We keep hearing the same thing from field and vegetable growers: they can't find drivers for the long, dull days of bed preparation. I want a driverless electric tractor of 70 hp, with no cab, sold with a rotary tiller and a ditcher that folds away behind it. One pass should make the bed and open the drain. It should work six hours on a charge, pull 10 kN steadily and reach 15 km/h on the track. It should till at least 1.7 m wide, so it wipes out its own wheel marks, and 70 mm deep, with the ditch at least 80 mm deep. It has to hold a planned line within 50 mm, stop for obstacles, and be stoppable by hand from either side or by radio.

Growers will hang their own tools on it too. So: a category 2 hitch to ISO 730 (ball holes 28.7 mm, 45 wide, 825 between the balls; top link hole 25.7, 51 wide) that lifts 1,200 kg at the link ends through at least 500 mm. Also a 540 rpm shaft to ISO 500 type 1, 35 mm with six splines. Folded up, the whole outfit must fit a shed bay 5.5 m long, 2.4 m wide and 2.2 m high, weigh under 3.3 tonnes, turn inside a 10 m circle and clear 230 mm of ground. It lives in mud, dust, rain and sun, and charges from a normal type 2 point.

We'll build about 50 a year and sell it at a middle price. We're a farm-machinery fabricator, so there's no money for hard tooling at that volume, and anything intricate that a catalogue already offers should be bought.

---

## What a day in the field asks

Seventy horsepower is 51 kW, shared between wheels and tiller. At the 3.3 t limit, with rolling drag taken as 8% of the weight, a 10 kN pull needs 10 + 2.6 = 12.6 kN at the tyres. The hitch must raise 1,200 kg, or 11.8 kN. Six hours without a stop sets the battery.

## Two motors, so the rotor ignores travel speed

One 51 kW motor would tie rotor speed to ground speed unless the gearbox could shift. I use two identical water-cooled motors of 40 kW and 130 N m, one for the wheels and one for the power take-off (PTO).

The traction line has a 17:63 spur pair, an 11:43 bevel pair and a 5:1 planetary at each rear wheel, 72.4:1 in all. Rated thrust is 130 × 72.4 × 0.9 / 0.6 = 14.1 kN. At 6,000 rpm the tractor does 18.7 km/h. With the reduction at the wheel, the differential and sun shafts carry a fifth of the wheel torque. A half shaft sees 9.8 kN m at motor peak, shared evenly: 316 MPa of shear in its 54 mm neck. Tempered 42CrMo4 yields in shear at about 375 MPa. A wheel with a larger share would slip first: 9.8 kN m needs 16.3 kN of grip from a tyre that carries at most about 13.6.

## Driving the front wheels without a jointed shaft

The gearbox output is 600 mm up and the front wheel centres are at 390. A low axle would need joints in the propeller shaft. Instead the axle sits at 600 and rocks 8° each way about the shaft's own line, and bought portal ends drop the drive 210 mm. The front crown wheel lies left of its pinion and the rear one right, so both axles turn alike. The front tyres lead by 3.5%, so a dog clutch frees them in tight turns and on roads.

A double-rod cylinder steers. Twisting a stationary tyre that carries 460 kg takes about 0.7 × 4.5 kN × 0.207 m = 0.65 kN m. The cylinder gives 22.6 kN × 46.6 mm = 1.05 kN m per wheel at full lock, its weakest place.

## A battery that fits over the motors

Eight lithium iron phosphate modules of 51.2 V and 230 Ah hold 94 kWh. Six hours at the full 51 kW would take 26 modules, 1.8 t of them, and break the mass limit. Four modules side by side span 724 mm. The rails are 570 apart, and the motors and propeller shaft already lie between them, so the pack stands on the deck between the axles. There it also helps to hold the front down. The price is a pack centred more than a metre up.

## Why the PTO shaft is low

A single 17:89 spur pair gives 130 × 5.24 × 0.97 = 660 N m at the PTO, or 37 kW at 540 rpm. Its large gear is 273 mm across and passes under the bevel pinion's shaft with 1 mm between gear and sleeve. That puts the PTO 160 below the axle, 440 above the ground. A second reduction stage, behind the axle, must raise it, at the cost of another shaft and two more bearings; the room for it has to be worked out.

The tiller's friction clutch slips at 750 N m. The motor's peak could otherwise put about 1,500 N m through the stub, so every implement needs such a clutch.

## Lifting 1,200 kg

Two 63 mm cylinders turn a rockshaft. At 16 MPa and 90% efficiency they give 9.7 kN m at their shortest lever, 108 mm. The load asks at most about 6.2 kN m, near the level position. The lower links are 25 mm S355 plate, 84 deep. At the lift rod's hole, 5.9 kN × 385 mm gives 79 MPa of bending, and twist from the 95 mm crank brings it to about 105.

A heavy tool takes load off the front axle, so four bought strain sensors sit under the two bearers that rest on the front pivot's blocks. There is one on each side of each block, so that side forces cancel in their sum. When the axle's load falls from 920 kg to 510, a fifth of the tractor's own weight, each bearer loses 2 kN. At a sensor that is 5 to 14 MPa less bending, or 22 to 66 µm/m, depending on how firmly the rails hold the bearers' ends. The sensors are therefore set with known weights on the links.

## Bed and drain in one pass

A side-driven tiller needs a chain case in the soil at one end. A bought centre gearbox keeps the ends slim and drives two rotor halves with 32 blades. They reach 1.94 m across but leave 200 mm untilled under the gearbox. The rotor's flanges clear the ground down to 93 mm.

The ditcher works in that middle strip. Its point lies 22 mm below the blade tips, so with the tiller levelled by its top link, 80 mm of tilling gives a ditch of about 100. One cylinder folds it through 76°. Its relief valve lets it fold when the point strikes something: 22.6 kN × 202 / 532 = 8.6 kN.

## Fifty a year without hard tooling

Frame, hitch and tiller are mostly laser-cut S355 and S235 plate, bent where needed and welded. On frame and hitch, faces that must line up are machined after welding. The gearbox and axle cases are sand-cast iron with 1.2° of draft; the front arms are ductile iron, because they take furrow strikes. Shafts are turned. Spur gears, suns and planets are hobbed in 16MnCr5 and case-hardened; the ring gears are broached in 42CrMo4.

The shell is ASA sheet, mostly formed over plugs, which asks for open shapes and routed edges. Its flanges are ASA too, so that they grow alike; slotted tabs let the shell move on the steel frame.

Motors, bevel sets, brakes, portal ends, cylinders, the cardan shaft and all electronics but the vehicle controller's board are bought.

## Stopping with nobody aboard

A two-antenna satellite receiver guides it, and a radar looks through the unpainted lamp recess. That radar sees only ahead, so a second one must watch behind, past any tool, before the tractor may reverse. From the tail, the lifted tiller and folded ditcher would hide much of the view, so where it can sit is an open question. A button on each flank and a radio stop open one safety relay. That relay feeds the contactors, inverters and valve coils, so a stop drops the high voltage, closes the spring brakes and holds the hitch, whatever the controller does.

Orange 410 V cables run beside, behind and over the battery. The PTO motor's leads cross over the propeller shaft under the deck. The ditcher's hoses have a loop at the couplers and a bow over the mast, as slack for the lift.

## Building it and getting back in

The rear axle comes first, then gearbox, motors, hitch, frame and front axle. Units, battery and tank go in while the frame is open, then shell, wheels and tiller. The motor pinions get both bearings under a press and pass the large gears a little off their seats; a hollow in the case wall makes room for one of them. Dowel holes are reamed through the bolted cases, which therefore stay a set and can't be replaced singly.

The nose slides forward off four bolts for the radiator and 24 V batteries. A roof hatch opens just behind the fuse box, and the high-voltage disconnect is behind the left door.

## Check against the brief

- **Power:** met, 80 kW installed, though neither wheels nor PTO alone gets 70 hp.
- **Six hours:** met only up to a mean draw of 15.7 kW (94 / 6) with the pack run flat; the reserve that its cells need has yet to be taken off. At 51 kW it lasts 1.8 hours, so missed for heavy work. For the buyer: which gives way, the load over six hours or the 3.3 t?
- **Pull and speed:** 14.1 kN of motor thrust for 12.6, and 18.7 km/h for 15, meet them; grip on soil is to be tested.
- **Tilled width and depth, ditch:** met on geometry. The blades till 1.94 - 0.2 = 1.74 m and reach past the tyres, which are 1.69 m over their outer edges; 80 mm of tilling and a ditch of about 100 pass the 70 and 80 asked. With the ditcher folded, the middle strip stays untilled and would need a tine. Soil behaviour to be tested.
- **Line holding and obstacle stop:** to be tested, including the radar through the plastic; obstacle stop is missed in reverse.
- **Manual and radio stop:** provided; to be tested.
- **Hitch:** ball and top link sizes met as drawn (28.7 mm holes, 45 wide, 825 between; 25.7 and 51); 1,200 kg lifted through about 600 mm. ISO 730 also sets the ball ends' heights, here 258 to 865 mm, and their distance behind the PTO, here 647. Both must be checked against it, and the links or lift arms changed where they miss. Driving with it is another matter. It takes 1,200 × 1,030 / 1,900 = 650 kg off a front axle that carries an estimated 920. With a fifth of the tractor's own weight kept on that axle, about 750 kg is the limit without front weights. The strain sensors at the front pivot, with the axle's own weight added, keep the tractor from driving with less than that fifth. Their accuracy is to be tested, and weights for heavier tools are yet to be sized.
- **PTO:** spline and speed met; height missed, below the standard's range. The controller stops it when the lift arms rise more than 12° above level, because of the cardan shaft's angle.
- **Size:** met, about 4.9 m long folded, 2.16 wide and 1.9 high over the aerial, for a bay of 5.5 by 2.4 by 2.2.
- **Mass:** 2.95 t estimated, to be weighed. The PTO's second stage must come out of the 0.35 t left.
- **Turning:** about 8.3 m over the tiller's corner, before tyre slip; to be tested.
- **Ground clearance:** met, 264 mm under the motor plate for 230. The tiller clears more once lifted: its link ends rise 410 mm from where the blades stand on the floor.
- **Charging:** type 2 inlet met, but 94 kWh at 6.6 kW takes over 14 hours, longer than a night. Six hours of work and a full charge still fit into one day, but a full charge overnight needs a larger, three-phase charger; whether to fit one is for the buyer.
- **Weather:** seals and paint to be tested. The high battery makes side slopes another test. Without the front axle, which rocks freely, the tractor's centre of mass is estimated at 0.81 m up and 0.51 m ahead of the rear axle. It tips about the line from a rear tyre to the front pivot, which at that place runs 0.51 m out and 0.16 m up: 0.51 / (0.81 - 0.16) = 0.79, or about 38°. The computer's inertial unit stops the tractor at 15°, which leaves room for bumps, soft tyres and a lifted tool.
- **Price:** not costed; bought units, material and hours must be priced before release.

The model that follows doesn't have the second radar, the higher PTO or any front weights yet. I hold its release for the radar, the PTO, the hitch's geometry, the costing and the buyer's answers on the six hours and the charger.

design.py (build123d, millimetres) builds the pieces and their assembly, and ends with product, the parts list, where each made piece names the folder of its shop programs. Its other words: bodies: what moves as one, the first standing still; joins: how the copies of a body hold; joints: a tree, each at 0 in the pose drawn; stops: copies that meet at the end of a range; loops: pins that close a linkage; couples: gears, screws, belts and cables; rolls: how it runs on the floor; cables: drawn only; order: each copy with the way it comes from, and how far; show: about six seconds of the product at work; along: threaded on before the wire is fixed; digs: goes into the ground; yearly: how many are made in a year; spec: the ratings, loads, sizes and flows of such a product; drives: what moves each axis; tools: tool points with their payload; tolerances: datums, sizes and fits that matter, by piece. Part 1 of 6:

FILE: design.py
"""Driverless electric tractor, 70 hp, with a centre-drive rotary tiller and a folding ditcher.

The origin is on the ground under the rear axle. The tractor drives toward -x, and its left side is -y.
"""
import math
from functools import cache

from build123d import *


LEFT, RIGHT = SIDES = (-1, 1)
BASE = (Align.CENTER, Align.CENTER, Align.MIN)
PITCH = {3: 0.5, 5: 0.8, 6: 1, 8: 1.25, 10: 1.5, 12: 1.75, 14: 2, 16: 2, 20: 2.5}
CORE = {3: 2.5, 5: 4.2, 6: 5, 8: 6.8, 10: 8.5, 12: 10.2, 14: 12, 16: 14, 20: 17.5}
HEXAGON = {6: (10, 4, 5.2), 8: (13, 5.3, 6.8), 10: (16, 6.4, 8.4), 12: (18, 7.5, 10.8), 14: (21, 8.8, 12.8), 16: (24, 10, 14.8)}  # across flats; height of head and nut
PTO_D, PTO_CORE, PTO_TOOTH, PTO_SPLINE = 34.8, 28.2, 8.6, 76  # ISO 500 type 1; the flat roots are 28.9 over their corners
PTO_GROOVE = (38, 29.4, 6.8)  # ISO 500 type 1: the locking groove's distance from the end, its diameter and its radius
LEAD_IN, GREASE_WAY, GREASE_GROOVE = 1, 5, (6, 1.5)  # the chamfer on a bored seat; the hole behind a nipple; width and depth of the groove in a bush

# Wheels and axles
REAR_Z, REAR_Y = 600, 700
FRONT_X, FRONT_Z, FRONT_Y = -1900, 390, 680
KINGPIN_Y = 490
REAR_TYRE = dict(radius=600, width=290, bead=356, lug=38, lugs=20, bar=34, sweep=17)
FRONT_TYRE = dict(radius=390, width=230, bead=229, lug=30, lugs=18, bar=30, sweep=19)
LUG = [(-0.08, 0, 0, 1.2), (0.08, 0.22, 0, 1.2), (0.28, 0.45, 0, 1.25), (0.62, 0.78, 0.12, 1.55), (0.86, 0.95, 0.24, 2.1), (0.98, 1, 0.34, 2.3)]  # shares of the half width and the sweep; drop of tip and root
REAR_RIM = dict(flange=378, bead=356, width=280, well=322)  # W10 x 28
FRONT_RIM = dict(flange=250, bead=229, width=204, well=202)  # W7 x 18
REAR_PCD, REAR_BOLTS, REAR_PILOT, REAR_DISC_Y, REAR_DISC = 203.2, 8, 150, 735, 10
FRONT_PCD, FRONT_BOLTS, FRONT_PILOT, FRONT_DISC_Y, FRONT_DISC = 152.4, 6, 110, 754, 8

# Shell. Its sizes are given in the belt frame: x along the belt line, which rises toward the tail, and z square to it.
BELT_Z, BELT_SLOPE = 1283, 6.5
BELT = Pos(0, 0, BELT_Z) * Rot(0, -BELT_SLOPE, 0)
WALL, SEAM, BOND = 6, 4, 0.15
SKIN = [  # the cage of the shell's inside, from the nose to the tail; each row runs from the rim up to the centre line
    [(-2100, 460, -470), (-2210, 432, -350), (-2355, 365, -250), (-2443, 245, -200), (-2459, 100, -180), (-2461, 0, -180)],
    [(-2060, 462, -410), (-2180, 416, -180), (-2333, 345, -10), (-2418, 235, 95), (-2436, 100, 125), (-2438, 0, 125)],
    [(-2010, 466, -350), (-2120, 414, -60), (-2283, 332, 200), (-2385, 218, 345), (-2406, 95, 378), (-2408, 0, 380)],
    [(-1940, 472, -290), (-2025, 425, 20), (-2170, 360, 320), (-2268, 240, 443), (-2305, 110, 461), (-2310, 0, 463)],
    [(-1830, 482, -240), (-1870, 446, 70), (-1920, 404, 340), (-1960, 300, 456), (-1980, 140, 481), (-1980, 0, 483)],
    [(-1550, 503, -200), (-1550, 474, 90), (-1550, 428, 345), (-1550, 318, 440), (-1550, 150, 459), (-1550, 0, 461)],
    [(-1100, 538, -190), (-1100, 511, 70), (-1100, 456, 315), (-1100, 335, 398), (-1100, 160, 420), (-1100, 0, 422)],
    [(-650, 570, -190), (-650, 541, 50), (-650, 466, 280), (-650, 335, 368), (-650, 160, 390), (-650, 0, 394)],
    [(-250, 592, -190), (-250, 561, 40), (-250, 468, 250), (-250, 332, 347), (-250, 160, 386), (-250, 0, 394)],
    [(50, 588, -190), (50, 556, 30), (50, 458, 225), (50, 330, 316), (50, 160, 344), (50, 0, 350)],
    [(220, 560, -190), (220, 526, 20), (220, 448, 195), (220, 340, 290), (220, 170, 280), (220, 0, 290)],
    [(330, 532, -190), (330, 496, 20), (330, 444, 175), (330, 355, 258), (330, 215, 130), (330, 0, 110)],
    [(480, 490, -190), (480, 456, 10), (480, 426, 125), (480, 365, 195), (480, 245, 20), (480, 0, 0)],
]
SKIN_FOOT, TAIL_X = -160, 435
SEAM_FOOT, SEAM_X, SEAM_KNEE, SEAM_R = -1767, -1530, 285, 120
VISOR_Z0, VISOR_Z1, VISOR_FOOT, VISOR_TIP, VISOR_R = 112, 346, -1895, -1680, 14
RECESS_BACK, RECESS_SCALE, RECESS_TOP, RECESS_END = 26, (1, 0.93, 0.97), 375, -1660
VENTS, VENT_PITCH, VENT_X, VENT_Z, VENT_LENGTH, VENT_WIDTH, VENT_ANGLE = 6, 50, -1368, 215, 290, 17, 52
ARCH_X, ARCH_FOOT, ARCH_SPRING, ARCH_R, ARCH_FLAT, ARCH_TAIL_R, ARCH_TAIL = -730, 500, 625, 610, 10, 2200, 12
MUDGUARD_T, MUDGUARD_Y = 2, 615
PANEL_Y, PANEL_END = 539, -330
PANEL_FRONT = [(-1550, 1095), (-1383, 1030), (-1383, 612), (-1280, 522), (-735, 485)]
PANEL_LEDGE, PANEL_TUCK, PANEL_FLARE = 130, (590, 110, 26), (70, 26)  # the ledge's height; start, height and depth of the tuck; width and depth of the flare
PANEL_WIDTHS = [(-1650, 472), (-1100, 517), (-650, 547), (-200, 565)]
PANEL_SCREWS = [(x, z) for x in (-1350, -838) for z in (650, 890)]
DOOR_AT, DOOR_SIZE, DOOR_LEAN, DOOR_R, DOOR_GAP = (-1075, 782), (345, 312), 4, 16, 4
STOP_AT, STOP_HOLE, KEY_AT, KEY_HOLE, LOCK_AT = (-714, 1042), 70, (-786, 925), 30, (-137, 12)

BLISTER_SIDE, BLISTER_Y, BLISTER_WALL = [(-232, -14), (84, -44), (36, 88), (-152, 88)], (586, 570), 3  # side view; how far out its foot and its top stand
TAIL_FOOT, FLANGE_T, FLANGE_INSERT = -72, 10, (8, 9.5)
FRONT_DISH_X, REAR_DISH_X, LEAD_HOLE = -1810, -170, 13
HATCH_X, HATCH_SIZE, HATCH_R, HATCH_LAP, HATCH_T = -130, (400, 480), 110, 45, 4
INSERT_HOLE, INSERT_LENGTH = 6.4, 5.7
HATCH_SCREWS = [(HATCH_X + x, y) for x in (-178, 178) for y in (-110, 110)]
WHIPS = [(-1610, -170, 340), (-1700, -60, 170), (-1650, 100, 170), (-1610, 170, 170)]  # x, y, height
LAMP_SIDE = [(-2290, 262), (-2290, 278), (-1925, 278), (-1945, 262), (-1975, 262), (-1975, 228), (-2120, 228), (-2150, 262)]
LAMP_DEPTH, LAMP_INNER, LAMP_LEAD = 10, 150, (-2050, 250)
RADAR_AT, RADAR_SIZE, RADAR_FLANGE, RADAR_HOLDER = (-2368, 230), (100, 76, 15), (140, 5), (148, 92)  # between the headlamps, behind the recess
RADAR_SCREWS = [(y, z) for y in (-62, 62) for z in (-28, 28)]

# Sheet work under the shell
PANEL_WASHER, HOOD_WASHER = (18, 6.4, 1.6), (17, 6.4, 3)
DOOR_WAY, DOOR_SWING, LOCK_HOLE = ((-158, 212), (-138, 138)), 105, 11  # the opening behind a door, from the door's middle
HINGE_AT, HINGE_LENGTH, HINGE_KNUCKLES, HINGE_R, HINGE_T, HINGE_LEAF = (DOOR_SIZE[0] / 2 - DOOR_GAP / 2, 9.2), 230, 9, 3, 1.5, 30
TAIL_LAMP_SIDE, TAIL_LAMP_FACE = [(0, -66), (20, -66), (72, 150), (52, 172), (0, 178)], [(436, -70), (600, -70), (600, 180), (345, 180)]
TAIL_LAMP_STUDS, LAMP_STUD, TAIL_LEAD = [(462, -30), (410, 90)], 14, (438, 30)
FLANGE_SPLIT, FLANGE_BACK, FLANGE_INSIDE = -1654, -375, [(-2330, 2), (-2330, 215, 40), (-1420, 215, 20), (-1420, 420, 40)]
TAIL_FLANGE = (362, 468)  # its front edge and its half width
TAB_SIZE, TAB_T, TAB_HOLE, TAB_SLOT = 70, 6, (-20, -18), (16, 8)  # the slots let the plastic shell grow in the sun
TABS = [(-2268, 259, 0, 1), (-1710, 314, 0, -1), (-1390, 456, 0, 1), (-838, 484, 0, 1), (400, 435, TAIL_FOOT, 1)]  # in the belt frame; -1 has its slot outboard
FASCIA_X, FASCIA_R, FASCIA_FOOT, FASCIA_BACK, SHEET_T = -2425, 130, 430, -2220, 2
FASCIA_SCREWS, WELL_SCREWS, WELL_FOOT = [(-2250, z) for z in (700, 950)], [(x, 820) for x in (-2180, -1930, -1680, -1430)], 760
GRILLE_SLOT, GRILLE_Z = (260, 18), range(640, 980, 40)

# Frame
RAIL_Y, RAIL_T, RAIL_FRONT, RAIL_FOOT, RAIL_DEEP, DECK_Z, DECK_T = 285, 10, -2280, 650, 490, 850, 6
DECK_TOP, RAIL_OUT, DECK_Y, DECK_BACK = DECK_Z + DECK_T, RAIL_Y + RAIL_T, 466, 60
FOOT_T, FOOT_BOLTS = 20, [(326, z) for z in (520, 620, 720, 820)]
OUTRIGGER_X, OUTRIGGER_T, PANEL_FRAME_X, PANEL_FRAME_Z = (-1373, -825), 6, (-1375, -813), (596, 968)
WHEEL_HOUSE_T, BEARER_SIZE, BEARER_Z, BEARER_PAD = 4, (120, 25), 745, 175
LOAD_Y, LOAD_SENSOR, LOAD_FOOT, LOAD_SCREWS, LOAD_PLUG = 125, (24, 70, 15), 6, [(0, side * 27) for side in SIDES], (24, 9)  # under the bearers; a plug's end and height

# Gearbox. Its shafts lie along x; their places are given as y and z from the rear axle.
PLATE_X, PLATE_T, GEARBOX_BACK, GEARBOX_FLOOR = -395, 25, -210, -240
GEARBOX_FRONT = PLATE_X + PLATE_T
TRACTION_AT, PINION_AT, PTO_MOTOR_AT, PTO_AT = (128, 96), (0, 0), (-135, -76), (0, -160)
TRACTION_GEARS, PTO_GEARS, REAR_BEVEL, FRONT_BEVEL = (4, 17, 63), (3, 17, 89), (11, 43), (11, 36)  # module and teeth
BACKLASH, SPLINE_PLAY, RUN_OUT, STOCK, DRAFT, PRESS = 0.15, 0.1, 14, 3, 1.2, 0.02
ROOT_FILLET, CENTRE_HOLE = [(0.45, 0), (0.14, 0.13), (0, 0.38)], (3.5, 3)  # in modules, up from the root and across; mouth and depth
SPLINE_ANGLE = 25  # motors, gear sets and brakes are ordered with these flanks, in place of 30, for which there is no hob
SMALL_SPLINE, MEDIUM_SPLINE, SUN_SPLINE, BRAKE_SPLINE, AXLE_SPLINE = (1.5, 20), (1.25, 30), (2, 19), (2, 24), (2, 30)
GEARBOX_Y, GEARBOX_Z, GEARBOX_WALL, GEARBOX_R = 208, (-332, 191), 25, 70
TRACTION_PASS, PTO_PASS, PASS_R = (6, 5), (-16, 3), 42  # how far off their seats the pinions' rear bearings pass the large gears; the wall is hollowed for the PTO's
PLATE_Y, PLATE_TOP, PLATE_SINK, SEAT_BORE = 350, 245, 26.9, 62
PLATE_SCREWS = [(y, z) for y in (-195, 195) for z in (-230, -130, 10, 125)] + [(y, z) for y in (-70, 70) for z in (-319, 178)]
# Dowel holes are reamed through both pieces, which are lined up by mandrels in their bores and bolted together empty; they are marked as a set
PLATE_DOWELS, CASE_DOWELS, JACKING_HOLES = [(-195, -180), (195, -60)], [(-120, -140), (120, -70)], [(-195, 70), (195, -180)]
PLATE_DOWEL_HOLE, CASE_DOWEL_HOLE = (12, 22), (12, 20)  # diameter and depth
CASE_BOLTS = [(y, z) for side in SIDES for y, z in ((side * 115, -185), (side * 115, 10), (side * 55, 135))]
MOTOR_R, MOTOR_LENGTH, MOTOR_PCD, MOTOR_EAR = 115, 330, 264, 15
SOCKET_D, SOCKET_LENGTH, SOCKET_SPIGOT, DRIVE_TUBE_WALL = 50, 55, 15, 4
SOCKET_SCREW = 10  # a set screw in the neck of the clutch's shaft locates the propeller shaft, whose other end floats
INPUT_END, INPUT_SPLINE, PROP_X, QUILL_X = -452, 38, (-1568, -415), (-208, 207)
BALL_35, BALL_40, TAPER_35, TAPER_40, TAPER_50, TAPER_70 = (35, 72, 17), (40, 80, 18), (35, 72, 18.25), (40, 80, 24.75), (50, 80, 20), (70, 110, 25)  # 6207, 6208, 30207, 32208, 32010, 32014
LOCK_NUT, REAR_NUT = (35, 52, 9), GEARBOX_FRONT - BALL_35[2] - 10  # KMK 7: it sets the pinion's taper bearings through seal ring, ball bearing, sleeve and gear
PINION_HEAD, PINION_BORE, PINION_FLANGE, PINION_PCD, SPOT_FACE = -127, 100, (148, 9), 126, 2  # the head bearing stands right behind the teeth
MOTOR_SEAL, OUTPUT_SEAL, WALL_SEAL, HOUSING_SEAL = (35, 52, 7), (45, SEAT_BORE, 7), (35, SEAT_BORE, 7), (40, 70, 8)  # the last two keep the oil of axle and gearbox apart
CIRCLIP, PIN_CIRCLIP = (37.5, 1.85, 1.75), (28.6, 1.6, 1.5)  # DIN 471, 40 and 30: diameter and width of the groove; thickness
END_FLOAT, SHIM = 0.4, 1  # the shims are chosen on assembly, from 0.5 to 1.5
SEAT_35, SEAT_40, SEAT_70 = (size[0] + PRESS for size in (BALL_35, BALL_40, TAPER_70))
HOUSING_6208 = BALL_40[1] - 0.015  # M7; the bearings have the wider play C3 for it
HOUSING_6207 = BALL_35[1] + 0.02  # G7: these rings stand still under their load; they slide into the case on their shafts, and the motor plate slides on over them
CUP_ANGLE = 15  # of a taper bearing's raceway
HOUSING_72, HOUSING_80, HOUSING_110 = (size[1] - 2 * PRESS for size in (TAPER_35, TAPER_40, TAPER_70))  # P7, for the cups of taper bearings

# Oil: each case has a drain, a plug at its level that it is filled by, and a breather.
# Joint faces and the threads that go through to the oil have anaerobic sealant, which isn't drawn
PLUG = (16, 1.5, 10)  # DIN 906: thread, pitch, length
GEARBOX_PLUGS, AXLE_PLUGS, CENTRE_PLUG = [(0, -292), (120, -110), (-60, 150)], [(110, -192), (125, -30), (-125, 135)], (0, 40)

# Rear axle. Its pieces are measured along y from the middle of the tractor.
CASE_BACK, CASE_Y, CASE_Z, CASE_WALL, CASE_PAD, CASE_BORE = 200, 160, (-222, 172), 16, 170, 200
CASE_FLANGE, CASE_FLANGE_Z, CASE_FLANGE_T = 205, (-250, 200), 30
CASE_FEET = [(-175, -185), (-175, 135)]  # level with the flange: it lies on them while the pads are machined
STACK_D, STACK_PCD, STACK_BOLTS, STACK_PILOT, PILOT = 290, 262, 8, 230, 4
RELIEF, LONG_STOCK = (16, 4), 5.8  # at the mouth of a thread in a joint face; on a face that is drawn deep
BRAKE_Y, RING_Y, TRUMPET_Y, TRUMPET_FLANGE, TRUMPET_END = 186, 232, 297, 18, 657
DIFF_BEARING_Y, AXLE_BEARINGS_Y = 108, (370, 615)
PLANETARY, PLANET_Y, CARRIER_Y, PLANET_PIN, NEEDLE_CUP, PIN_SEAT, WASHER_T = (3, 18, 27, 72), (243, 287), 291, 35, 42, 30, 2
PLANET_PCD = PLANETARY[0] * (PLANETARY[1] + PLANETARY[2])
END_WASHER, HUB_SEAT, CAP_PCD, CAP_T = (76, 8), 742, 130, 3

# Front axle and steering. It rocks about the line of the propeller shaft.
ROCK, ARM_R, CENTRE_SIZE, CENTRE_Y, CENTRE_BORE, ARM_PCD, ARM_FLANGE, ARM_END = 8, 48, 125, 100, 180, 210, 18, 416
TRUNNION_D, TRUNNION_BORE, TRUNNION_FLANGE, TRUNNION_PCD, TRUNNION_X = 90, 110, 170, 140, 158
BLOCK_X, BLOCK_SIZE, BLOCK_R, BLOCK_BORE, BLOCK_BOLTS = 163, (40, 140), 50, 100, 45
PORTAL_DROP, PORTAL_RATIO = REAR_Z - FRONT_Z, (2.5, 1.5)
STEER_AT, STEER_STROKE, STEER_PIN_Y, STEER_BALL = (165, -120), 96, 270, (170, 460)
STEER_BRACKET_T, STEER_PISTON, STEER_ARM_T = 25, 24, 24
BALL_D, BALL_HEIGHT, BALL_TAPER, BALL_STUD = 34, 20, (24, 18), (16, 42)  # the taper is 1:10
AXIAL_JOINT, AXIAL_FLATS, AXIAL_STUD = (46, 24, 8), 41, (20, 1.5, 24)  # diameter, and its back and its mouth from the ball; thread, pitch and length
TIE_Z, STEER_ROD_END = REAR_Z + STEER_AT[1] - BALL_HEIGHT, STEER_PIN_Y - AXIAL_JOINT[1]  # all four balls lie level with the cylinder's axis
STEER_ROD_THREADS = [(way * STEER_ROD_END, way * (STEER_ROD_END - AXIAL_STUD[2] - 4)) for way in SIDES]
CLUTCH_BOLTS, CLUTCH_FLANGE, CLUTCH_END, CLUTCH_PORT = [(side * 52, z) for side in SIDES for z in (-40, 62)], 14, 330, 290

# Angle sensors. Each lies on its joint's axis, and faces a magnet that turns with the joint.
SENSOR_BODY, SENSOR_NOSE, SENSOR_GAP, MAGNET = (36, 22), 14, 2, (20, 5)
STRAP_R, STRAP_END, STRAP_WIDTH, STRAP_T, STRAP_SCREWS = 66, 105, 40, 4, [(92, side * 11) for side in SIDES]
HEAD_TOP, KNUCKLE_TOP, STRAP_ANGLE = 62, -88.1, -140

# Three-point hitch, category 2
SKIM, HITCH_FACE = 1, 213  # what is milled off a joint face after welding; half the width of that on the hitch plate
HITCH_T, HITCH_Y, HITCH_Z, CHEEK_Y, CHEEK_T, LINK_Y = 25 - SKIM, 312, (345, 815), 280, 20, 340
HITCH_WING, HITCH_TAB, COUPLERS = (450, 480), (135, 880), [(side * 90, 250) for side in SIDES]
HITCH_BACK = CASE_BACK + HITCH_T
TOE_END, TOE_Z, TOE_HOLE, DECK_SCREW_X, DECK_SINK = 15, HITCH_Z[1] + 8, 10, 35, 17.9  # the deck's tail is screwed down on a toe of each cheek
HITCH_BOLTS, HITCH_DOWELS = [(y, z) for y in (-180, 180) for z in (-210, -90, 40, 165)], [(-180, -25), (180, 100)]
ROCKSHAFT_AT, ROCKSHAFT_D, ROCK_BORE, ARM_ANGLE, ARM_LENGTH, ARM_LUG, LIFT_RANGE = (180, 930), 70, 80, 0, 260, (130, -45), (-23, 48)
LINK_AT, LIFT_BASE, LINK_END, LINK_ROD, LINK_BENDS, LINK_T = (275, 425), (262, 520), (1030, 455), 370, (450, 620), 25
LINK_WIDTH, LINK_BOSS, LINK_BEND_R, STAY_BOLT, STAY_T = 84, 48, 60, 675, 15
TOP_LINK_AT, MAST_AT, EYE_WIDTH, EYE_D, LINK_BALL, FORK_GAP, FORK_T = (330, 770), (1070, 985), 45, 68, 56, 26, 15
HITCH_SPAN = 825 + EYE_WIDTH  # ISO 730, category 2: 825 between the balls
LINCH_PIN, LINCH_LENGTH, LINCH_HEAD, LINCH_WIDTH, LINCH_HOLE = 11, 45, 12, 20, 11.5
LINCH_AT, LINCH_END = 5.8, 18  # the linch pin's middle and the pin's end, from the face that it keeps
PTO_Z, PTO_PCD, PTO_PILOT, PTO_END = REAR_Z + PTO_AT[1], 132, 100, 384
SHIELD_Y, SHIELD_Z, SHIELD_END = 145, (PTO_Z - 45, PTO_Z + 150), 494  # ISO 500 master shield; it laps 50 over the cardan's guard
CARDAN_FRONT, CARDAN_BACK, YOKE_EAR, YOKE_HUB = (440, PTO_Z), (1070, 600), 48, (56, 124)
YOKE_BOLT, YOKE_SEAT = (PTO_GROOVE[1] / 2 + PTO_GROOVE[2], YOKE_HUB[0] + PTO_GROOVE[0]), 12  # it lies in the locking groove, with its head sunk
INPUT_GUARD, INPUT_GUARD_PCD = (210, 152), 120

# Rotary tiller. It stands with its blades on the floor; at work the hitch lets it 80 down into the soil
WORKING_LIFT = -9
TILLER_Y, SIDE_T, BEAM_TOP, HOOD_TOP, HOOD_T, CENTRE_PLATE_Y, CENTRE_PLATE_T = 1020, 10, 470, 500, 3, 160, 15
FRONT_BEAM, REAR_BEAM = (1168, 80, 100, 5), (1758, 50, 50, 4)  # x of the front face, width, height, wall
TILLER_SIDE = [(1165, 472, 4), (1300, 472), (1345, 508, 30), (1660, 508, 30), (1705, 472), (1812, 472, 4), (1812, 415, 20), (1775, 337, 20), (1590, 150, 20), (1345, 156, 20), (1262, 230, 20), (1246, 321, 10), (1165, 368, 10)]
ROTOR_AT, ROTOR_R, ROTOR_TUBE, ROTOR_Y, ROTOR_FLANGES, ROTOR_FLANGE, BLADES, BLADE_BOLTS = (1500, 225), 225, (76, 5), (90, 955), range(200, 861, 220), (264, 12), 4, (60, 112)
BLADE_T, BLADE_SHANK, BLADE_HOLE = 8, 50, 14.5
WEAR_PLATE, WEAR_T, WEAR_BOLTS = [(1280, 350), (1715, 335), (1715, 446), (1280, 446)], 4, [(1305, 375), (1345, 425), (1490, 425), (1690, 360)]
FLAP_AT, FLAP_Y, FLAP_HEEL, FLAP_SWING, FLAP_LINE = (1838, 455), 500, 430, 30, [(2030, 112), (1975, 100), (1815, 412)]
FLAP_PIN, FLAP_THREAD = (20, 16), (16, 22)
TILLER_RATIO, TILLER_FEET, END_PCD, END_PILOT = (1.5, 1.5), [(x, y) for x in (1370, 1630) for y in (-130, 130)], 124, 90
CLEVIS_T, MAST_X, MAST_WIDTH, MAST_T, MAST_GAP, MAST_FOOT, MAST_HEAD = 12, 1128, 70, 12, 52, (410, 465), (915, 970)
MAST_BENDS, MAST_BEND_R = (510, 870), 36  # the legs are cranked right beside their bolts
STAY_LUG, DITCHER_RAM_AT = (1520, 740), (1200, 985)

# Ditcher. Its pieces are drawn as it works, with the beam level; it stands folded up.
DITCHER_AT, DITCHER_ANGLE, DITCHER_T, DITCHER_LENGTH, DITCHER_PIN = (1862, 510), 76, 25, 520, (377, 70)
DITCHER_FEET, CLAMP_BOLTS, SHANK_BOLTS = [(x, y) for x in (1730, 1785) for y in (-62, 62)], [(358, 0), (396, 0)], [(487, -70), (487, -120)]
SHANK = [(455, -40), (520, -40), (520, -380, 150), (470, -520, 20), (307, -532, 3), (390, -440, 200), (440, -330, 200), (455, -230, 200)]
WING_RIDGE, WING_FLARE, WING_T, WING_BOLTS = ((400, -495), (490, -200)), 45, 6, [(290, 165), (205, 235)]

# Battery and units
BATTERY_X, BATTERY_Y, BATTERY_HEIGHT, BATTERY_T, BATTERY_LIP = (-1345, -345), 375, 450, 3, 38
MODULE_SIZE, MODULE_X, MODULE_PITCH, MODULE_RODS = (910, 178, 215), -870, 182, 435
MODULE_Y = [MODULE_PITCH * (k - 1.5) for k in range(4)]
BATTERY_RODS = [(MODULE_X + way * MODULE_RODS, y) for way in (-1, 1) for y in MODULE_Y]
BATTERY_WALLS, END_LIP, END_SCREWS = (BATTERY_X[0] + 9, BATTERY_X[1] - 9), 41, [(y, 27) for y in range(-300, 301, 200)]  # the end walls' inner faces; the rest from there
LID_SCREWS = [(x, side * (BATTERY_Y + 24)) for side in SIDES for x in range(-1305, -380, 230)] + [(x + way * out, y) for way, x in zip(SIDES, BATTERY_WALLS) for y, out in END_SCREWS]
WINDOW, COVER_LAP, COVER_GASKET = ((-346, 346), (140, 415)), 25, (2, 1.7)  # the posts are screwed through it; the gasket, free and squeezed
COVER_STUDS = [(y, z) for y in range(-360, 361, 180) for z in (127, 428)] + [(side * 360, 278) for side in SIDES]
POWER_GLAND, SIGNAL_GLAND = (32, 20), (16, 10)  # thread and cable
LID_SPACER, GASKET_T, LID_STUD, ROD_SEAL, BUSBAR = (12, 6.4, 1.6), 2.4, 15, (12, 2.5), (25, 4)  # the spacers let the gasket be squeezed by a third
ROD_SEAL_MOUTH, ROD_SEAL_LEAD, ROD_SEAL_EDGE = 13.1, 20, 0.3  # ISO 3601-2: the lead-in's diameter and angle, and the radius on its edges
TANK_PORT, NIPPLE, RETURN_PIPE, RETURN_MITRE = 25, 40, (21, 2, 220), 45  # the pipe's diameter, wall and length
TANK_AT, TANK_SIZE, TANK_WALL, TANK_FOOT = (-120, -290), (250, 300, 300), 4, 40
BOARD_SIZE, BOARD_HOLES, BOARD_Z = (140, 100, 1.6), [(x, y) for x in (-65, 65) for y in (-45, 45)] + [(0, -35), (0, 35)], 16
UNITS = {  # size; what carries it, and where on that; sockets
    "Radiator": ((110, 400, 440), "deck", [(-2140, 0)], 3),
    "Starter battery": ((220, 175, 190), "deck", [(-1900, -100), (-1900, 100)], 2),
    "Converter": ((150, 240, 90), "deck", [(-1570, -150)], 3),
    "Computer": ((150, 220, 70), "deck", [(-1570, 150)], 3),
    "Receiver": ((110, 200, 50), "lid", [(-1230, 0)], 7),
    "Battery manager": ((160, 220, 50), "lid", [(-1048, 200)], 3),
    "Safety relay": ((70, 200, 80), "lid", [(-1050, -200)], 8),
    "Fuse box": ((110, 200, 60), "lid", [(-410, 0)], 16),  # at the roof hatch
    "Controller case": ((170, 130, 55), "lid", [(-850, 0)], 0),
    "High-voltage box": ((280, 330, 220), "deck", [(-105, 260)], 8),
    "Service disconnect": ((200, 80, 60), "deck", [(-1060, -422)], 2),  # behind the left door, like the charger's inlet
    "Valve block": ((160, 210, 110), "deck", [(-110, -20)], 12),
    "Inverter": ((190, 160, 110), RIGHT, [(-1225, 750), (-970, 750)], 6),
    "Charger": ((353, 190, 160), LEFT, [(-1100, 745)], 2),
    "Pump unit": ((300, 170, 150), LEFT, [(-620, 750)], 4),
}
EAR, EAR_T, SPIGOT, INTERLOCK_AT = 22, 6, 14, (-70, 20)
MODULE_POSTS, TANK_FILLER, TANK_RETURN, TANK_SUCTION = [(-50, 170), (50, 170)], (0, 100), (70, 40), (-60, -110)
POWER_GLANDS = [(side * (MODULE_Y[3] + MODULE_POSTS[1][0]), BATTERY_T + k * MODULE_SIZE[2] + MODULE_POSTS[1][1]) for side in SIDES for k in (0, 1)]
SIGNAL_GLAND_AT = (MODULE_Y[2], 340)
PACK_VENT, PACK_VENT_AT = 32, (0, 278)  # thread; in the middle of the cover
CONTROLLER_GLANDS, CONTROLLER_GLAND_Z = (-48, -16, 16, 48), 23
WAY_D, DECK_WAYS, DECK_SLOT = 60, [(-1420, -100), (-1420, 100), (TANK_AT[0] + TANK_SUCTION[0], TANK_AT[1] + TANK_SUCTION[1])], ((-340, -220), (-125, 85))

# ---------------------------------------------------------------- shared features
def sin(a):
    return math.sin(math.radians(a))


def cos(a):
    return math.cos(math.radians(a))


def polar(r, a, centre=(0, 0)):
    return centre[0] + r * cos(a), centre[1] + r * sin(a)


def outline(points, plane=Plane.XY, radius=0):
    """A closed outline; a third figure at a corner, or else radius, rounds it."""
    with BuildSketch(plane) as sketch:
        corners = [p[:2] for p in points]
        turn = sum(a[0] * b[1] - a[1] * b[0] for a, b in zip(corners, corners[1:] + corners[:1]))
        Polygon(*(corners if turn > 0 else corners[::-1]), align=None)
        for p in points:
            if r := p[2] if len(p) > 2 else radius:
                fillet(sketch.vertices().sort_by_distance((*p[:2], 0))[0], r)
    return sketch.sketch


def mirrored(half):
    """The corners of an outline that is symmetric about its second axis, from those on the plus side."""
    return [*half, *[(-p[0], *p[1:]) for p in half[::-1] if p[0]]]


def block(x, y, z, mode=Mode.ADD):
    """A box between two values on each axis."""
    with Locations((sum(x) / 2, sum(y) / 2, sum(z) / 2)):
        Box(abs(x[1] - x[0]), abs(y[1] - y[0]), abs(z[1] - z[0]), mode=mode)


def prism(sketch, mode=Mode.ADD, reach=1200):
    """A sketch carried right through the piece, both ways."""
    extrude(sketch.moved(Pos(sketch.faces()[0].normal_at() * -reach)), 2 * reach, mode=mode)


def ring(pcd, count, start=0):
    return [polar(pcd / 2, start + 360 * k / count) for k in range(count)]


def bearing_of(a, b):
    """The angle of the line from a to b."""
    return math.degrees(math.atan2(b[1] - a[1], b[0] - a[0]))


def disc(d, start, end, plane=Plane.XY, at=((0, 0),), mode=Mode.ADD):
    """Cylinders between two levels along a plane's normal."""
    with Locations([plane.location * Pos(*p, min(start, end)) for p in at]):
        Cylinder(d / 2, abs(end - start), align=BASE, mode=mode)


def drill(d, at=((0, 0),), start=-2500, end=2500, plane=Plane.XY):
    disc(d, start, end, plane, at, Mode.SUBTRACT)


def tap(d, at, face, depth, plane=Plane.XY):
    """Blind threads from a face, depth along the plane's normal; the core hole goes three pitches further."""
    drill(d, at, face, face + depth, plane)
    drill(CORE[d], at, face, face + depth + math.copysign(3 * PITCH[d], depth), plane)


def bored(d, at, face, floor, plane=Plane.XY):
    """Seats from a face down to a floor, with a chamfer at the mouth."""
    r, way = d / 2, math.copysign(LEAD_IN, floor - face)
    seat = Solid.revolve(outline([(0, face), (r + LEAD_IN, face), (r, face + way), (r, floor), (0, floor)], Plane.XZ).face(), 360, Axis.Z)
    add([plane.location * Pos(*p) * seat for p in at], mode=Mode.SUBTRACT)


def grease_way(at, face, bore, plane):
    """The thread of a nipple, and the hole from it down to a bush."""
    drill(6, [at], face, face - 8, plane)
    drill(GREASE_WAY, [at], face, bore - 2, plane)


def grooved(d, middle, end):
    """The bore of a bush, with a grease groove."""
    width, depth = GREASE_GROOVE
    return [(d, middle - width / 2), (d + 2 * depth, middle + width / 2), (d, end)]


def blind_holes(places, d, depth):
    """They end in the drill's point."""
    r = d / 2
    with Locations(places):
        add(Solid.revolve(outline([(0, 0), (r, 0), (r, -depth), (0, -depth - 0.6 * r)], Plane.XZ).face(), 360, Axis.Z), mode=Mode.SUBTRACT)


def relieve(places):
    """Opens the mouths of threads with a larger drill."""
    blind_holes(places, *RELIEF)


def belted(*circles):
    """The outline that a belt would take round circles (x, y, r), given anticlockwise."""
    runs = []
    for a, b in zip(circles, circles[1:] + circles[:1]):
        out = bearing_of(a, b) - math.degrees(math.acos((a[2] - b[2]) / math.dist(a[:2], b[:2])))
        runs.append((polar(a[2], out, a), polar(b[2], out, b), out))
    with BuildSketch() as sketch:
        with BuildLine():
            for circle, before, run in zip(circles, runs[-1:] + runs, runs):
                ThreePointArc(before[1], polar(circle[2], before[2] + (run[2] - before[2]) % 360 / 2, circle), run[0])
                Line(*run[:2])
        make_face()
    return sketch.sketch


def rounded(x, y, r, plane=Plane.XY):
    return outline([(x[0], y[0]), (x[1], y[0]), (x[1], y[1]), (x[0], y[1])], plane, r)


def folded(line, t, r=0, plane=Plane.XY):
    """The section of a bent sheet that lies to the left of a line; r, or a corner's third figure, is the inside radius."""
    ways = [(Vector(b[:2]) - Vector(a[:2])).normalized() for a, b in zip(line, line[1:])]
    near, far = [], []
    for p, before, after in zip(line, [ways[0], *ways], [*ways, ways[-1]]):
        turn, inside = round(before.cross(after).Z, 9), p[2] if len(p) > 2 else r
        mitre = (before + after).rotate(Axis.Z, 90) * (t / (1 + before.dot(after)))
        near.append((*p[:2], turn and inside + t * (turn > 0)))
        far.append((p[0] + mitre.X, p[1] + mitre.Y, turn and inside + t * (turn < 0)))
    return outline(near + far[::-1], plane)


class Turned:
    """A turned piece: from start, each step of its outside and of its bore is a diameter and the place where it ends."""

    def __init__(self, start, outside, bore=(), edge=1, centres=False):
        self.start, self.end, self.outside, self.edge, self.centres = start, outside[-1][1], outside, edge, centres
        self.bore = bore or [(0, self.end)]

    def contour(self, inside=False, necks=True):
        """Corners (r, z) of the outside or the bore, with the edges broken. A neck is a step that lies below both its neighbours."""
        way, steps = (-1, self.bore) if inside else (1, self.outside)
        high = [way * d / 2 for d, _ in steps]
        hull = [min(max(high[:k + 1]), max(high[k:])) for k in range(len(high))]
        points, around = [], [-math.inf, *hull, -math.inf]
        for k, (z0, z1) in enumerate(zip([self.start] + [z for _, z in steps], [z for _, z in steps])):
            r = high[k] if necks else hull[k]
            first, last = (min(self.edge, 0.6 * max(hull[k] - other, 0)) * (r != 0) for other in (around[k], around[k + 2]))
            points += [(r - first, z0), (r, z0 + first), (r, z1 - last), (r - last, z1)]
        return [(way * r, z) for k, (r, z) in enumerate(points) if k == 0 or (r, z) != points[k - 1]]

    def span(self, k):
        """Where a step of the outside begins and ends."""
        ends = [z for _, z in self.outside]
        return [self.start, *ends[:-1]][k], ends[k]

    def section(self):
        mouth, depth = CENTRE_HOLE
        inside = [(mouth / 2, self.start), (0, self.start + depth), (0, self.end - depth), (mouth / 2, self.end)] if self.centres else self.contour(inside=True)
        return outline(self.contour() + inside[::-1], Plane.XZ)


def turned(profile):
    with BuildPart() as piece:
        revolve(profile.section(), Axis.Z)
    return piece.part


def tip_d(module, teeth):
    return module * (teeth + 2)


def neck_d(module, teeth):
    """A neck just under the teeth's roots, into which the hob runs out."""
    return math.floor(module * (teeth - 2.5) - 0.25)


def bore_d(module, teeth):
    """The hole that inner teeth are broached from."""
    return round(module * (teeth - 1.6), 1)


def flank(module, teeth, pressure, thin, radii):
    """Points (r, angle from the tooth's middle) of an involute flank."""
    involute = lambda a: math.degrees(math.tan(a) - a)
    base, half = module * teeth / 2 * cos(pressure), math.degrees((math.pi * module / 2 - thin) / (module * teeth)) + involute(math.radians(pressure))
    return [(r, half - involute(math.acos(min(1, base / r)))) for r in radii]


def hob(module, teeth, start, end, pressure=20, thin=BACKLASH):
    """Cuts the gaps between involute teeth; the first tooth lies on +x."""
    root, tip, base = module * (teeth / 2 - 1.25), tip_d(module, teeth) / 2 + 0.2, module * teeth / 2 * cos(pressure)
    low, count = max(root, base), 4 if base > root else 2
    side = flank(module, teeth, pressure, thin, [low + (tip - low) * (k / count) ** 1.5 for k in range(count + 1)])
    pitch = 360 / teeth
    with BuildSketch(Plane.XY.offset(start), mode=Mode.PRIVATE) as gap:
        with BuildLine():
            flanks = [polar(r, a) for r, a in side], [polar(r, pitch - a) for r, a in side]
            for points in flanks:
                for k in range(0, count, 2):
                    ThreePointArc(*points[k:k + 3])
            Polyline(flanks[0][-1], polar(tip + module, pitch / 2), flanks[1][-1])
            if base > root + module / 2:  # a pinion's roots are rounded
                feet = [[polar(root + up * module, start_angle + way * (side[0][1] + math.degrees(across * module / root))) for up, across in ROOT_FILLET] for start_angle, way in ((0, 1), (pitch, -1))]
                for points, foot in zip(flanks, feet):
                    Line(points[0], foot[0])
                    ThreePointArc(*foot)
                Line(feet[0][-1], feet[1][-1])
            else:
                Polyline(flanks[0][0], *([polar(root, side[0][1]), polar(root, pitch - side[0][1])] if base > root else []), flanks[1][0])
        make_face()
    cut = Solid.extrude(gap.sketch.face(), (0, 0, end - start))
    add([cut.rotate(Axis.Z, k * pitch) for k in range(teeth)], mode=Mode.SUBTRACT)


def spline(size, start, end):
    hob(*size, start, end, SPLINE_ANGLE, SPLINE_PLAY)


def inner_teeth(module, teeth, pressure=SPLINE_ANGLE, play=SPLINE_PLAY):
    """The broach's section for inner teeth; the first gap lies on +x."""
    side = flank(module, teeth, pressure, -play, [bore_d(module, teeth) / 2 - 0.2, module * teeth / 2, module * (teeth / 2 + 1.2)])
    return [polar(r, 360 * k / teeth + way * a) for k in range(teeth) for way, points in ((-1, side), (1, side[::-1])) for r, a in points]


def broach(points, start, end):
    extrude(outline(points, Plane.XY.offset(start)), end - start, mode=Mode.SUBTRACT)


def six_splines(start, end, play=0, mode=Mode.ADD):
    """ISO 500 type 1: six straight splines, 35 across."""
    with BuildSketch(Plane.XY.offset(start), mode=Mode.PRIVATE) as section:
        RegularPolygon(PTO_CORE / 2 + play, 6, major_radius=False)
        for angle in (0, 60, 120):
            Rectangle(40, PTO_TOOTH + 2 * play, rotation=angle)
        Circle(PTO_D / 2 + play, mode=Mode.INTERSECT)
    extrude(section.sketch, end - start, mode=mode)


def locking_groove(z):
    _, d, r = PTO_GROOVE
    with Locations((0, 0, z)):
        Torus(d / 2 + r, r, mode=Mode.SUBTRACT)


# ---------------------------------------------------------------- standard parts
def screw(d, length, head, key=0):
    """A screw from the outline (r, z) of its head; key is the size of its hexagon socket."""
    tip = min(0.6, 0.12 * d)
    with BuildPart() as piece:
        revolve(outline([(0, -length), (d / 2 - tip, -length), (d / 2, tip - length), *head, (0, head[-1][1])], Plane.XZ), Axis.Z)
        if key:
            extrude(outline(ring(key / cos(30), 6), Plane.XY.offset(head[-1][1])), -0.4 * d, mode=Mode.SUBTRACT)
    return piece.part


def cap_screw(d, length):
    r = {3: 5.5, 5: 8.5, 6: 10, 8: 13, 10: 16, 12: 18, 16: 24}[d] / 2
    return screw(d, length, [(d / 2, 0), (r, 0), (r, d)], round(0.85 * d))


def button_screw(d, length):
    return screw(d, length, [(d / 2, 0), (0.875 * d, 0), (0.875 * d, 0.1 * d), (0.72 * d, 0.36 * d), (0.42 * d, 0.55 * d)], round(0.62 * d))


def sunk_screw(d, length):
    return screw(d, length, [(d / 2, -0.62 * d), (1.12 * d, 0)], round(0.65 * d))


def hex_bolt(d, length):
    with BuildPart() as bolt:
        add(screw(d, length, [(d / 2, 0)]))
        extrude(outline(ring(HEXAGON[d][0] / cos(30), 6)), HEXAGON[d][1])
    return bolt.part


def nut(d, height=None):
    with BuildPart() as piece:
        extrude(outline(ring(HEXAGON[d][0] / cos(30), 6)), height or HEXAGON[d][2])
        drill(d)
    return piece.part


def dowel(d, length):
    return turned(Turned(0, [(d, length)], edge=0.6))


def threaded_rod(d, length):
    return turned(Turned(-length, [(d, 0)], edge=0.6))


def inner_ring(d, outer, width):
    land = d + 0.3 * (outer - d)
    return turned(Turned(0, [(land, 3), (land - 3, width - 3), (land, width)], [(d, width)], edge=0.8))


def outer_ring(d, outer, width):
    """With the rolling elements and their cage."""
    land, race = outer - 0.3 * (outer - d), d + 0.3 * (outer - d) - 3
    return turned(Turned(0, [(outer, width)], [(land, 3.05), (race + 0.06, width - 3.05), (land, width)], edge=0.8))


def raceway(d, outer, z):
    """A point (r, z) of a taper bearing's cup; the wide end is at z = 0."""
    return outer / 2 - 0.07 * (outer - d) - z * sin(CUP_ANGLE) / cos(CUP_ANGLE), z


def taper_cone(d, outer, width):
    """With the rollers and their cage. It lifts out of its cup, so each is pressed by itself."""
    land, rollers = (d + 0.3 * (outer - d)) / 2, [raceway(d, outer - 0.06, z) for z in (3, width - 3)]
    with BuildPart() as cone:
        add(inner_ring(d, outer, width))
        revolve(outline([(land - 2, 3), *rollers, (land - 2, width - 3)], Plane.XZ), Axis.Z)
    return cone.part


def taper_cup(d, outer, width):
    with BuildPart() as cup:
        revolve(outline([*Turned(0, [(outer, width)], edge=0.8).contour(), raceway(d, outer, width), raceway(d, outer, 0)], Plane.XZ), Axis.Z)
    return cup.part


def oil_plug():
    with BuildPart() as plug:
        disc(PLUG[0], -PLUG[2], 0)
        extrude(outline(ring(8 / cos(30), 6)), -5, mode=Mode.SUBTRACT)
    return plug.part


def breather():
    return turned(Turned(-PLUG[2], [(PLUG[0], 1), (19, 9), (12, 14), (22, 26)], edge=0.5))


def grease_nipple():
    with BuildPart() as nipple:
        revolve(Turned(-5.5, [(6, 0), (4.5, 6.5), (6.5, 10.5)], edge=0.5).section(), Axis.Z)
        extrude(outline(ring(7 / cos(30), 6)), 3)
    return nipple.part


def circlip(size):
    groove, _, t = size
    with BuildPart() as clip:
        disc(groove + 9, 0, t)
        drill(groove)
        block((0, 30), (-2, 2), (0, t), Mode.SUBTRACT)
    return clip.part


def linch_pin():
    """It lies along own x, with its head's seat at the origin. The head's flat lies on the face that it keeps."""
    with BuildPart() as pin:
        disc(LINCH_PIN, -LINCH_LENGTH, 0, Plane.YZ)
        block((0, LINCH_HEAD), (-LINCH_WIDTH / 2, LINCH_WIDTH / 2), (0.05 - LINCH_AT, 10))
    return pin.part


def linch_ring():
    """It is sprung in the linch pin's head, and snapped down round the other pin's end."""
    with BuildPart() as clip:
        with Locations((-12, 0, 7)):
            Torus(18.5, 1.5)
        block((0, LINCH_HEAD), (-LINCH_WIDTH / 2, LINCH_WIDTH / 2), (0, 10), Mode.SUBTRACT)
    return clip.part


def o_ring(d, cord):
    with BuildPart() as piece:
        Torus(d / 2, cord / 2, align=BASE)
    return piece.part


def lip_seal(d, outer, width):
    return turned(Turned(0, [(outer, width)], [(d + 4, width - 3), (d, width)], edge=0.5))


# ---------------------------------------------------------------- places
def along_x(y=0, z=0, x=0, turn=0):
    """Own z along the tractor, to the rear; own x and y are the tractor's y and z."""
    return Plane((x, y, z), x_dir=(0, 1, 0), z_dir=(1, 0, 0)).location * Rot(0, 0, turn)


def outward(side, x=0, z=REAR_Z, y=0):
    """Own z out to one side, own y up."""
    return Plane((x, side * y, z), x_dir=(-side, 0, 0), z_dir=(0, side, 0)).location


def upright(y, t=0, at=(0, 0), angle=0):
    """For a piece drawn in side view, t thick, with its middle at y."""
    return Pos(at[0], y + t / 2, at[1]) * Plane.XZ.location * Rot(0, 0, angle)


def heads(frames, points, z, way=1):
    """Places for screws whose heads bear at z in each frame, on its plus or its minus side."""
    return [frame * Pos(*p, z) * Rot(0 if way > 0 else 180, 0, 0) for frame in (frames if isinstance(frames, list) else [frames]) for p in points]


def at_levels(frames, *levels):
    return [frame * Pos(0, 0, z) for frame in (frames if isinstance(frames, list) else [frames]) for z in levels]


def copies(piece, places):
    return [place * piece for place in places]


# ---------------------------------------------------------------- shell
def faired(cage, steps=4):
    """Points on the cubic B-spline that a cage of points controls; it ends on the cage's ends."""
    cage = [cage[0] * 2 - cage[1], *cage, cage[-1] * 2 - cage[-2]]
    spans = [(k, i / steps) for k in range(len(cage) - 3) for i in range(steps)] + [(len(cage) - 4, 1)]
    return [(cage[k] * (1 - t) ** 3 + cage[k + 1] * (3 * t**3 - 6 * t * t + 4) + cage[k + 2] * (-3 * t**3 + 3 * t * t + 3 * t + 1) + cage[k + 3] * t**3) / 6 for k, t in spans]


@cache
def skin(back=0, factors=(1, 1, 1)):
    """The inside face of the shell, on which it is formed."""
    fx, fy, fz = factors
    rows = [[Vector(x * fx + back, side * y * fy, z * fz) for side, half in ((LEFT, row), (RIGHT, row[-2::-1])) for x, y, z in half] for row in SKIN]
    return Face.make_surface_from_array_of_points([faired(list(column)) for column in zip(*map(faired, rows))], tol=0.3, min_deg=3)


def recess_skin():
    return skin(RECESS_BACK, RECESS_SCALE)


def wall_on(face, depth, outward=(0, 0, 1)):
    """The sheet that lies on a face of a forming tool."""
    return Solid.thicken(face, math.copysign(depth, face.normal_at().dot(Vector(outward))))


def outside_of(face, depth=WALL, outward=(0, 0, 1)):
    """The other face of that sheet."""
    return max(wall_on(face, depth, outward).faces().sort_by(SortBy.AREA)[-2:], key=lambda f: f.distance_to(face.position_at(0.5, 0.5)))


def room_under(face):
    """All that a face of the shell encloses."""
    around = Solid.make_box(SKIN[-1][0][0] + 2598, 1400, 800, Plane((-2600, -700, SKIN_FOOT)))
    return min(around.split(face, Keep.ALL), key=lambda s: s.center().Z)

def arch(gap=0):
    """The wheel arch in side view, gap outside the mudguard's underside: its foot, then the ends and middles of its two arcs."""
    first, second = (ARCH_X + ARCH_R, ARCH_SPRING), (ARCH_X + ARCH_R + ARCH_FLAT, ARCH_SPRING + ARCH_R - ARCH_TAIL_R)
    return [(ARCH_X - gap, ARCH_FOOT), *[polar(ARCH_R + gap, a, first) for a in (180, 135, 90)], *[polar(ARCH_TAIL_R + gap, 90 - ARCH_TAIL * k / 2, second) for k in range(3)]]


def under_arch(gap):
    """What lies under the wheel arch, in side view."""
    p = arch(gap)
    with BuildSketch(Plane.XZ) as sketch:
        with BuildLine():
            ThreePointArc(*p[1:4])
            Line(p[3], p[4])
            ThreePointArc(*p[4:7])
            Polyline(p[6], (p[6][0], 0), (p[0][0], 0), p[1])
        make_face()
    return sketch.sketch


def belt_height(x, above=0):
    """Height over the ground of the belt line, or of a line above it."""
    return BELT_Z + x * sin(BELT_SLOPE) / cos(BELT_SLOPE) + above / cos(BELT_SLOPE)


def in_belt(x, z):
    """A point of the side view, in the belt frame."""
    return x * cos(BELT_SLOPE) + (z - BELT_Z) * sin(BELT_SLOPE), (z - BELT_Z) * cos(BELT_SLOPE) - x * sin(BELT_SLOPE)


def seam(shift):
    """The seam between nose and hood in side view, from the top down to the belt line."""
    slant = shift * math.hypot(SEAM_X - SEAM_FOOT, SEAM_KNEE) / SEAM_KNEE
    knee = SEAM_KNEE * (1 - (slant - shift) / (SEAM_X - SEAM_FOOT))
    return [(SEAM_X + shift, 600), (SEAM_X + shift, knee, SEAM_R + shift), (SEAM_FOOT + slant, 0)]


def hood_side():
    """The hood in side view: its rim follows the belt line, then the wheel arch, and sweeps up to the tail lamp."""
    p = arch(MUDGUARD_T + SEAM)
    start = polar(ARCH_R + MUDGUARD_T + SEAM, 108, (ARCH_X + ARCH_R, ARCH_SPRING))
    bow = polar(ARCH_R + MUDGUARD_T + SEAM, 99, (ARCH_X + ARCH_R, ARCH_SPRING))
    rim = [in_belt(*q) for q in (start, bow, *p[3:])]
    with BuildSketch(Plane.XZ) as sketch:
        with BuildLine():
            FilletPolyline(*[q[:2] for q in seam(SEAM / 2)], radius=SEAM_R + SEAM / 2)
            FilletPolyline(seam(SEAM / 2)[-1], (rim[0][0] - 45, 0), rim[0], radius=40)
            ThreePointArc(*rim[:3])
            Line(rim[2], rim[3])
            ThreePointArc(*rim[3:])
            FilletPolyline(rim[-1], (380, TAIL_FOOT), (TAIL_X, TAIL_FOOT), radius=30)
            Polyline((TAIL_X, TAIL_FOOT), (TAIL_X, 600), seam(SEAM / 2)[0])
        make_face()
    return sketch.sketch


def vents():
    with BuildSketch(Plane.XZ) as sketch:
        with Locations([(VENT_X + k * VENT_PITCH, VENT_Z) for k in range(VENTS)]):
            SlotOverall(VENT_LENGTH, VENT_WIDTH, rotation=VENT_ANGLE)
    return sketch.sketch


def nose_side():
    return outline([(-2500, 0), (-2500, 600), *seam(-SEAM / 2)], Plane.XZ)


def visor_side():
    return outline([(-2600, VISOR_Z0), (VISOR_FOOT, VISOR_Z0, 60), (VISOR_TIP, VISOR_Z1, VISOR_R), (-2600, VISOR_Z1)], Plane.XZ)


def seat(face, at, way):
    """The plane that touches the outside of a formed sheet, where a line from at along way meets it."""
    point, normal = min(face.find_intersection_points(Axis(at, way)), key=lambda hit: (hit[0] - Vector(at)).length)
    normal *= -math.copysign(1, normal.dot(Vector(way)))
    return Plane(point + normal * WALL, x_dir=Vector(1, 0, 0) - normal * normal.X, z_dir=normal)


def roof_seat(x, y):
    return seat(skin(), (x, y, 900), (0, 0, -1))


def pierce(plane, d):
    with Locations(plane):
        Cylinder(d / 2, 6 * WALL, mode=Mode.SUBTRACT)


def hatch_plan(inset=0):
    with BuildSketch() as sketch:
        with Locations((HATCH_X, 0)):
            RectangleRounded(*[size - 2 * inset for size in HATCH_SIZE], HATCH_R - inset)
    return sketch.sketch


def make_hood():
    with BuildPart() as hood:
        add(wall_on(skin(), WALL))
        prism(hood_side(), Mode.INTERSECT)
        prism(vents(), Mode.SUBTRACT)
        prism(hatch_plan(HATCH_LAP), Mode.SUBTRACT)
        for at in HATCH_SCREWS:
            pierce(roof_seat(*at), INSERT_HOLE)
    return hood.part


@cache
def hatch_skin():
    return outside_of(skin(), WALL + BOND)


def hatch_seat(x, y):
    return roof_seat(x, y).offset(BOND + HATCH_T)


def make_hatch():
    with BuildPart() as hatch:
        add(wall_on(hatch_skin(), HATCH_T))
        prism(hatch_plan(), Mode.INTERSECT)
        pierce(hatch_seat(REAR_DISH_X, 0), LEAD_HOLE)
        for at in HATCH_SCREWS:
            pierce(hatch_seat(*at), 5.5)
    return hatch.part


def blister(side):
    """A hollow, flat-faced bulge on the hood's flank, over the rear wheel."""
    (x0, z0), (x1, z1), _, (_, top) = BLISTER_SIDE
    foot = Vector(0, side * BLISTER_Y[0], z1)
    face = Plane(foot, x_dir=(1, 0, 0), z_dir=(0, side * (top - z1), BLISTER_Y[0] - BLISTER_Y[1]))
    plan = outline(BLISTER_SIDE, Plane.XZ, 8)
    with BuildPart() as cover:
        for inset, mode in ((0, Mode.ADD), (BLISTER_WALL, Mode.SUBTRACT)):
            with BuildPart(mode=mode):
                extrude(offset(plan, -inset, mode=Mode.PRIVATE) if inset else plan, 700, dir=(0, side, 0))
                split(bisect_by=face.offset(-inset), keep=Keep.BOTTOM)
        add(room_under(hatch_skin()), mode=Mode.SUBTRACT)
    return cover.part


def make_left_blister():
    return blister(LEFT)


def make_right_blister():
    return blister(RIGHT)


def make_nose():
    with BuildPart() as nose:
        add(wall_on(skin(), WALL))
        prism(nose_side(), Mode.INTERSECT)
        prism(visor_side(), Mode.SUBTRACT)
        for x, y in ((FRONT_DISH_X, 0), *[w[:2] for w in WHIPS]):
            pierce(roof_seat(x, y), LEAD_HOLE)
    return nose.part


def lamp_seat(side):
    return seat(recess_skin(), (LAMP_LEAD[0], side * 900, LAMP_LEAD[1]), (0, -side, 0))


def make_lamp_recess():
    with BuildPart() as recess:
        add(wall_on(recess_skin(), WALL))
        block((-2600, RECESS_END), (-700, 700), (0, RECESS_TOP), Mode.INTERSECT)
        for side in SIDES:
            pierce(lamp_seat(side), LEAD_HOLE)
    return recess.part


def headlamp(side):
    """An LED unit that follows the recess: a long daylight strip over the main beam's lens."""
    with BuildPart() as lamp:
        add(wall_on(outside_of(recess_skin(), WALL + BOND), LAMP_DEPTH))
        prism(outline(LAMP_SIDE, Plane.XZ), Mode.INTERSECT)
        block((-2600, 0), (side * LAMP_INNER, side * 700), (0, 600), Mode.INTERSECT)
    return lamp.part


def radar_seat():
    """In the belt frame; own z points to the rear."""
    return Plane(along_x(z=RADAR_AT[1], x=RADAR_AT[0]))


def make_radar_holder():
    """A frame that is bonded inside the recess, whose unpainted plastic the radar looks through."""
    with BuildPart() as holder:
        with BuildSketch(radar_seat()):
            RectangleRounded(*RADAR_HOLDER, 6)
            RectangleRounded(RADAR_SIZE[0] + 2, RADAR_SIZE[1] + 2, 6, mode=Mode.SUBTRACT)
        extrude(amount=-50)
        add(Pos(BOND, 0, 0) * room_under(recess_skin()), mode=Mode.INTERSECT)
        drill(INSERT_HOLE, RADAR_SCREWS, -INSERT_LENGTH - 2, 0, radar_seat())
    return holder.part


def make_radar():
    (width, height, depth), (span, t) = RADAR_SIZE, RADAR_FLANGE
    with BuildPart() as radar:
        extrude(rounded((-width / 2, width / 2), (-height / 2, height / 2), 6, Plane.XY.offset(-depth)), depth)
        extrude(rounded((-span / 2, span / 2), (-height / 2, height / 2), 6), t)
        disc(18, t, t + SPIGOT)
        drill(5.5, RADAR_SCREWS)
    return radar.part


def ramp(t):
    """0 up to t = 0, and rising smoothly through 1 at t = 1."""
    return t**3 / (0.35 + 0.65 * t * t) if t > 0 else 0


def panel_width(x, z):
    """How far the inside of a side panel lies from the centre line."""
    (x0, w0), (x1, w1) = next(pair for pair in zip(PANEL_WIDTHS, PANEL_WIDTHS[1:]) if x <= pair[1][0] or pair[1] == PANEL_WIDTHS[-1])
    ledge = ramp(1 + (z - belt_height(x)) / PANEL_LEDGE)
    from_arch = math.hypot(x - ARCH_X - ARCH_R, max(z - ARCH_SPRING, 0)) - ARCH_R
    flare = PANEL_FLARE[1] * 1.6 * math.tanh(0.73 * ramp(1 - from_arch / PANEL_FLARE[0]))
    tuck = PANEL_TUCK[2] * ramp((PANEL_TUCK[0] - z) / PANEL_TUCK[1])
    return PANEL_Y + (w0 + (w1 - w0) * (x - x0) / (x1 - x0) - PANEL_Y) * ledge + flare * (1 - 0.8 * math.tanh(ledge * 2)) - tuck


@cache
def panel_skin(side):
    steps = range(35)
    sections = [[(x, side * panel_width(x, z), z) for z in (420 + (belt_height(x, 50) - 420) * k / steps[-1] for k in steps)] for x in range(-1620, -240, 25)]
    return Shell.make_loft([Wire([Edge.make_spline(points, parameters=list(steps))]) for points in sections]).face()


def panel_side():
    """A side panel in side view."""
    top = [(x, belt_height(x, -FLANGE_T - BOND - 2)) for x in (PANEL_END - 45, PANEL_FRONT[0][0])]
    corners = [*top, (*PANEL_FRONT[1], 25), *[(*p, 20) for p in PANEL_FRONT[2:4]], PANEL_FRONT[4], (PANEL_END, PANEL_FRONT[4][1]), (PANEL_END, 1200)]
    with BuildSketch(Plane.XZ) as sketch:
        add(Plane.XZ.to_local_coords(outline(corners, Plane.XZ)))
        add(Plane.XZ.to_local_coords(under_arch(MUDGUARD_T + SEAM)), mode=Mode.SUBTRACT)
    return sketch.sketch


def door_opening():
    with BuildSketch(Plane.XZ) as sketch:
        with Locations(DOOR_AT):
            RectangleRounded(*DOOR_SIZE, DOOR_R, rotation=DOOR_LEAN)
    return sketch.sketch


def side_panel(side):
    with BuildPart() as panel:
        add(wall_on(panel_skin(side), WALL, (0, side, 0)))
        prism(panel_side(), Mode.INTERSECT)
        prism(door_opening(), Mode.SUBTRACT)
        with BuildSketch(Plane.XZ) as holes:
            with Locations(PANEL_SCREWS):
                Circle(3.5)
            with Locations(STOP_AT):
                Circle(STOP_HOLE / 2)
            with Locations(KEY_AT):
                Circle(KEY_HOLE / 2)
        prism(holes.sketch, Mode.SUBTRACT)
    return panel.part


def make_left_panel():
    return side_panel(LEFT)


def make_right_panel():
    return side_panel(RIGHT)
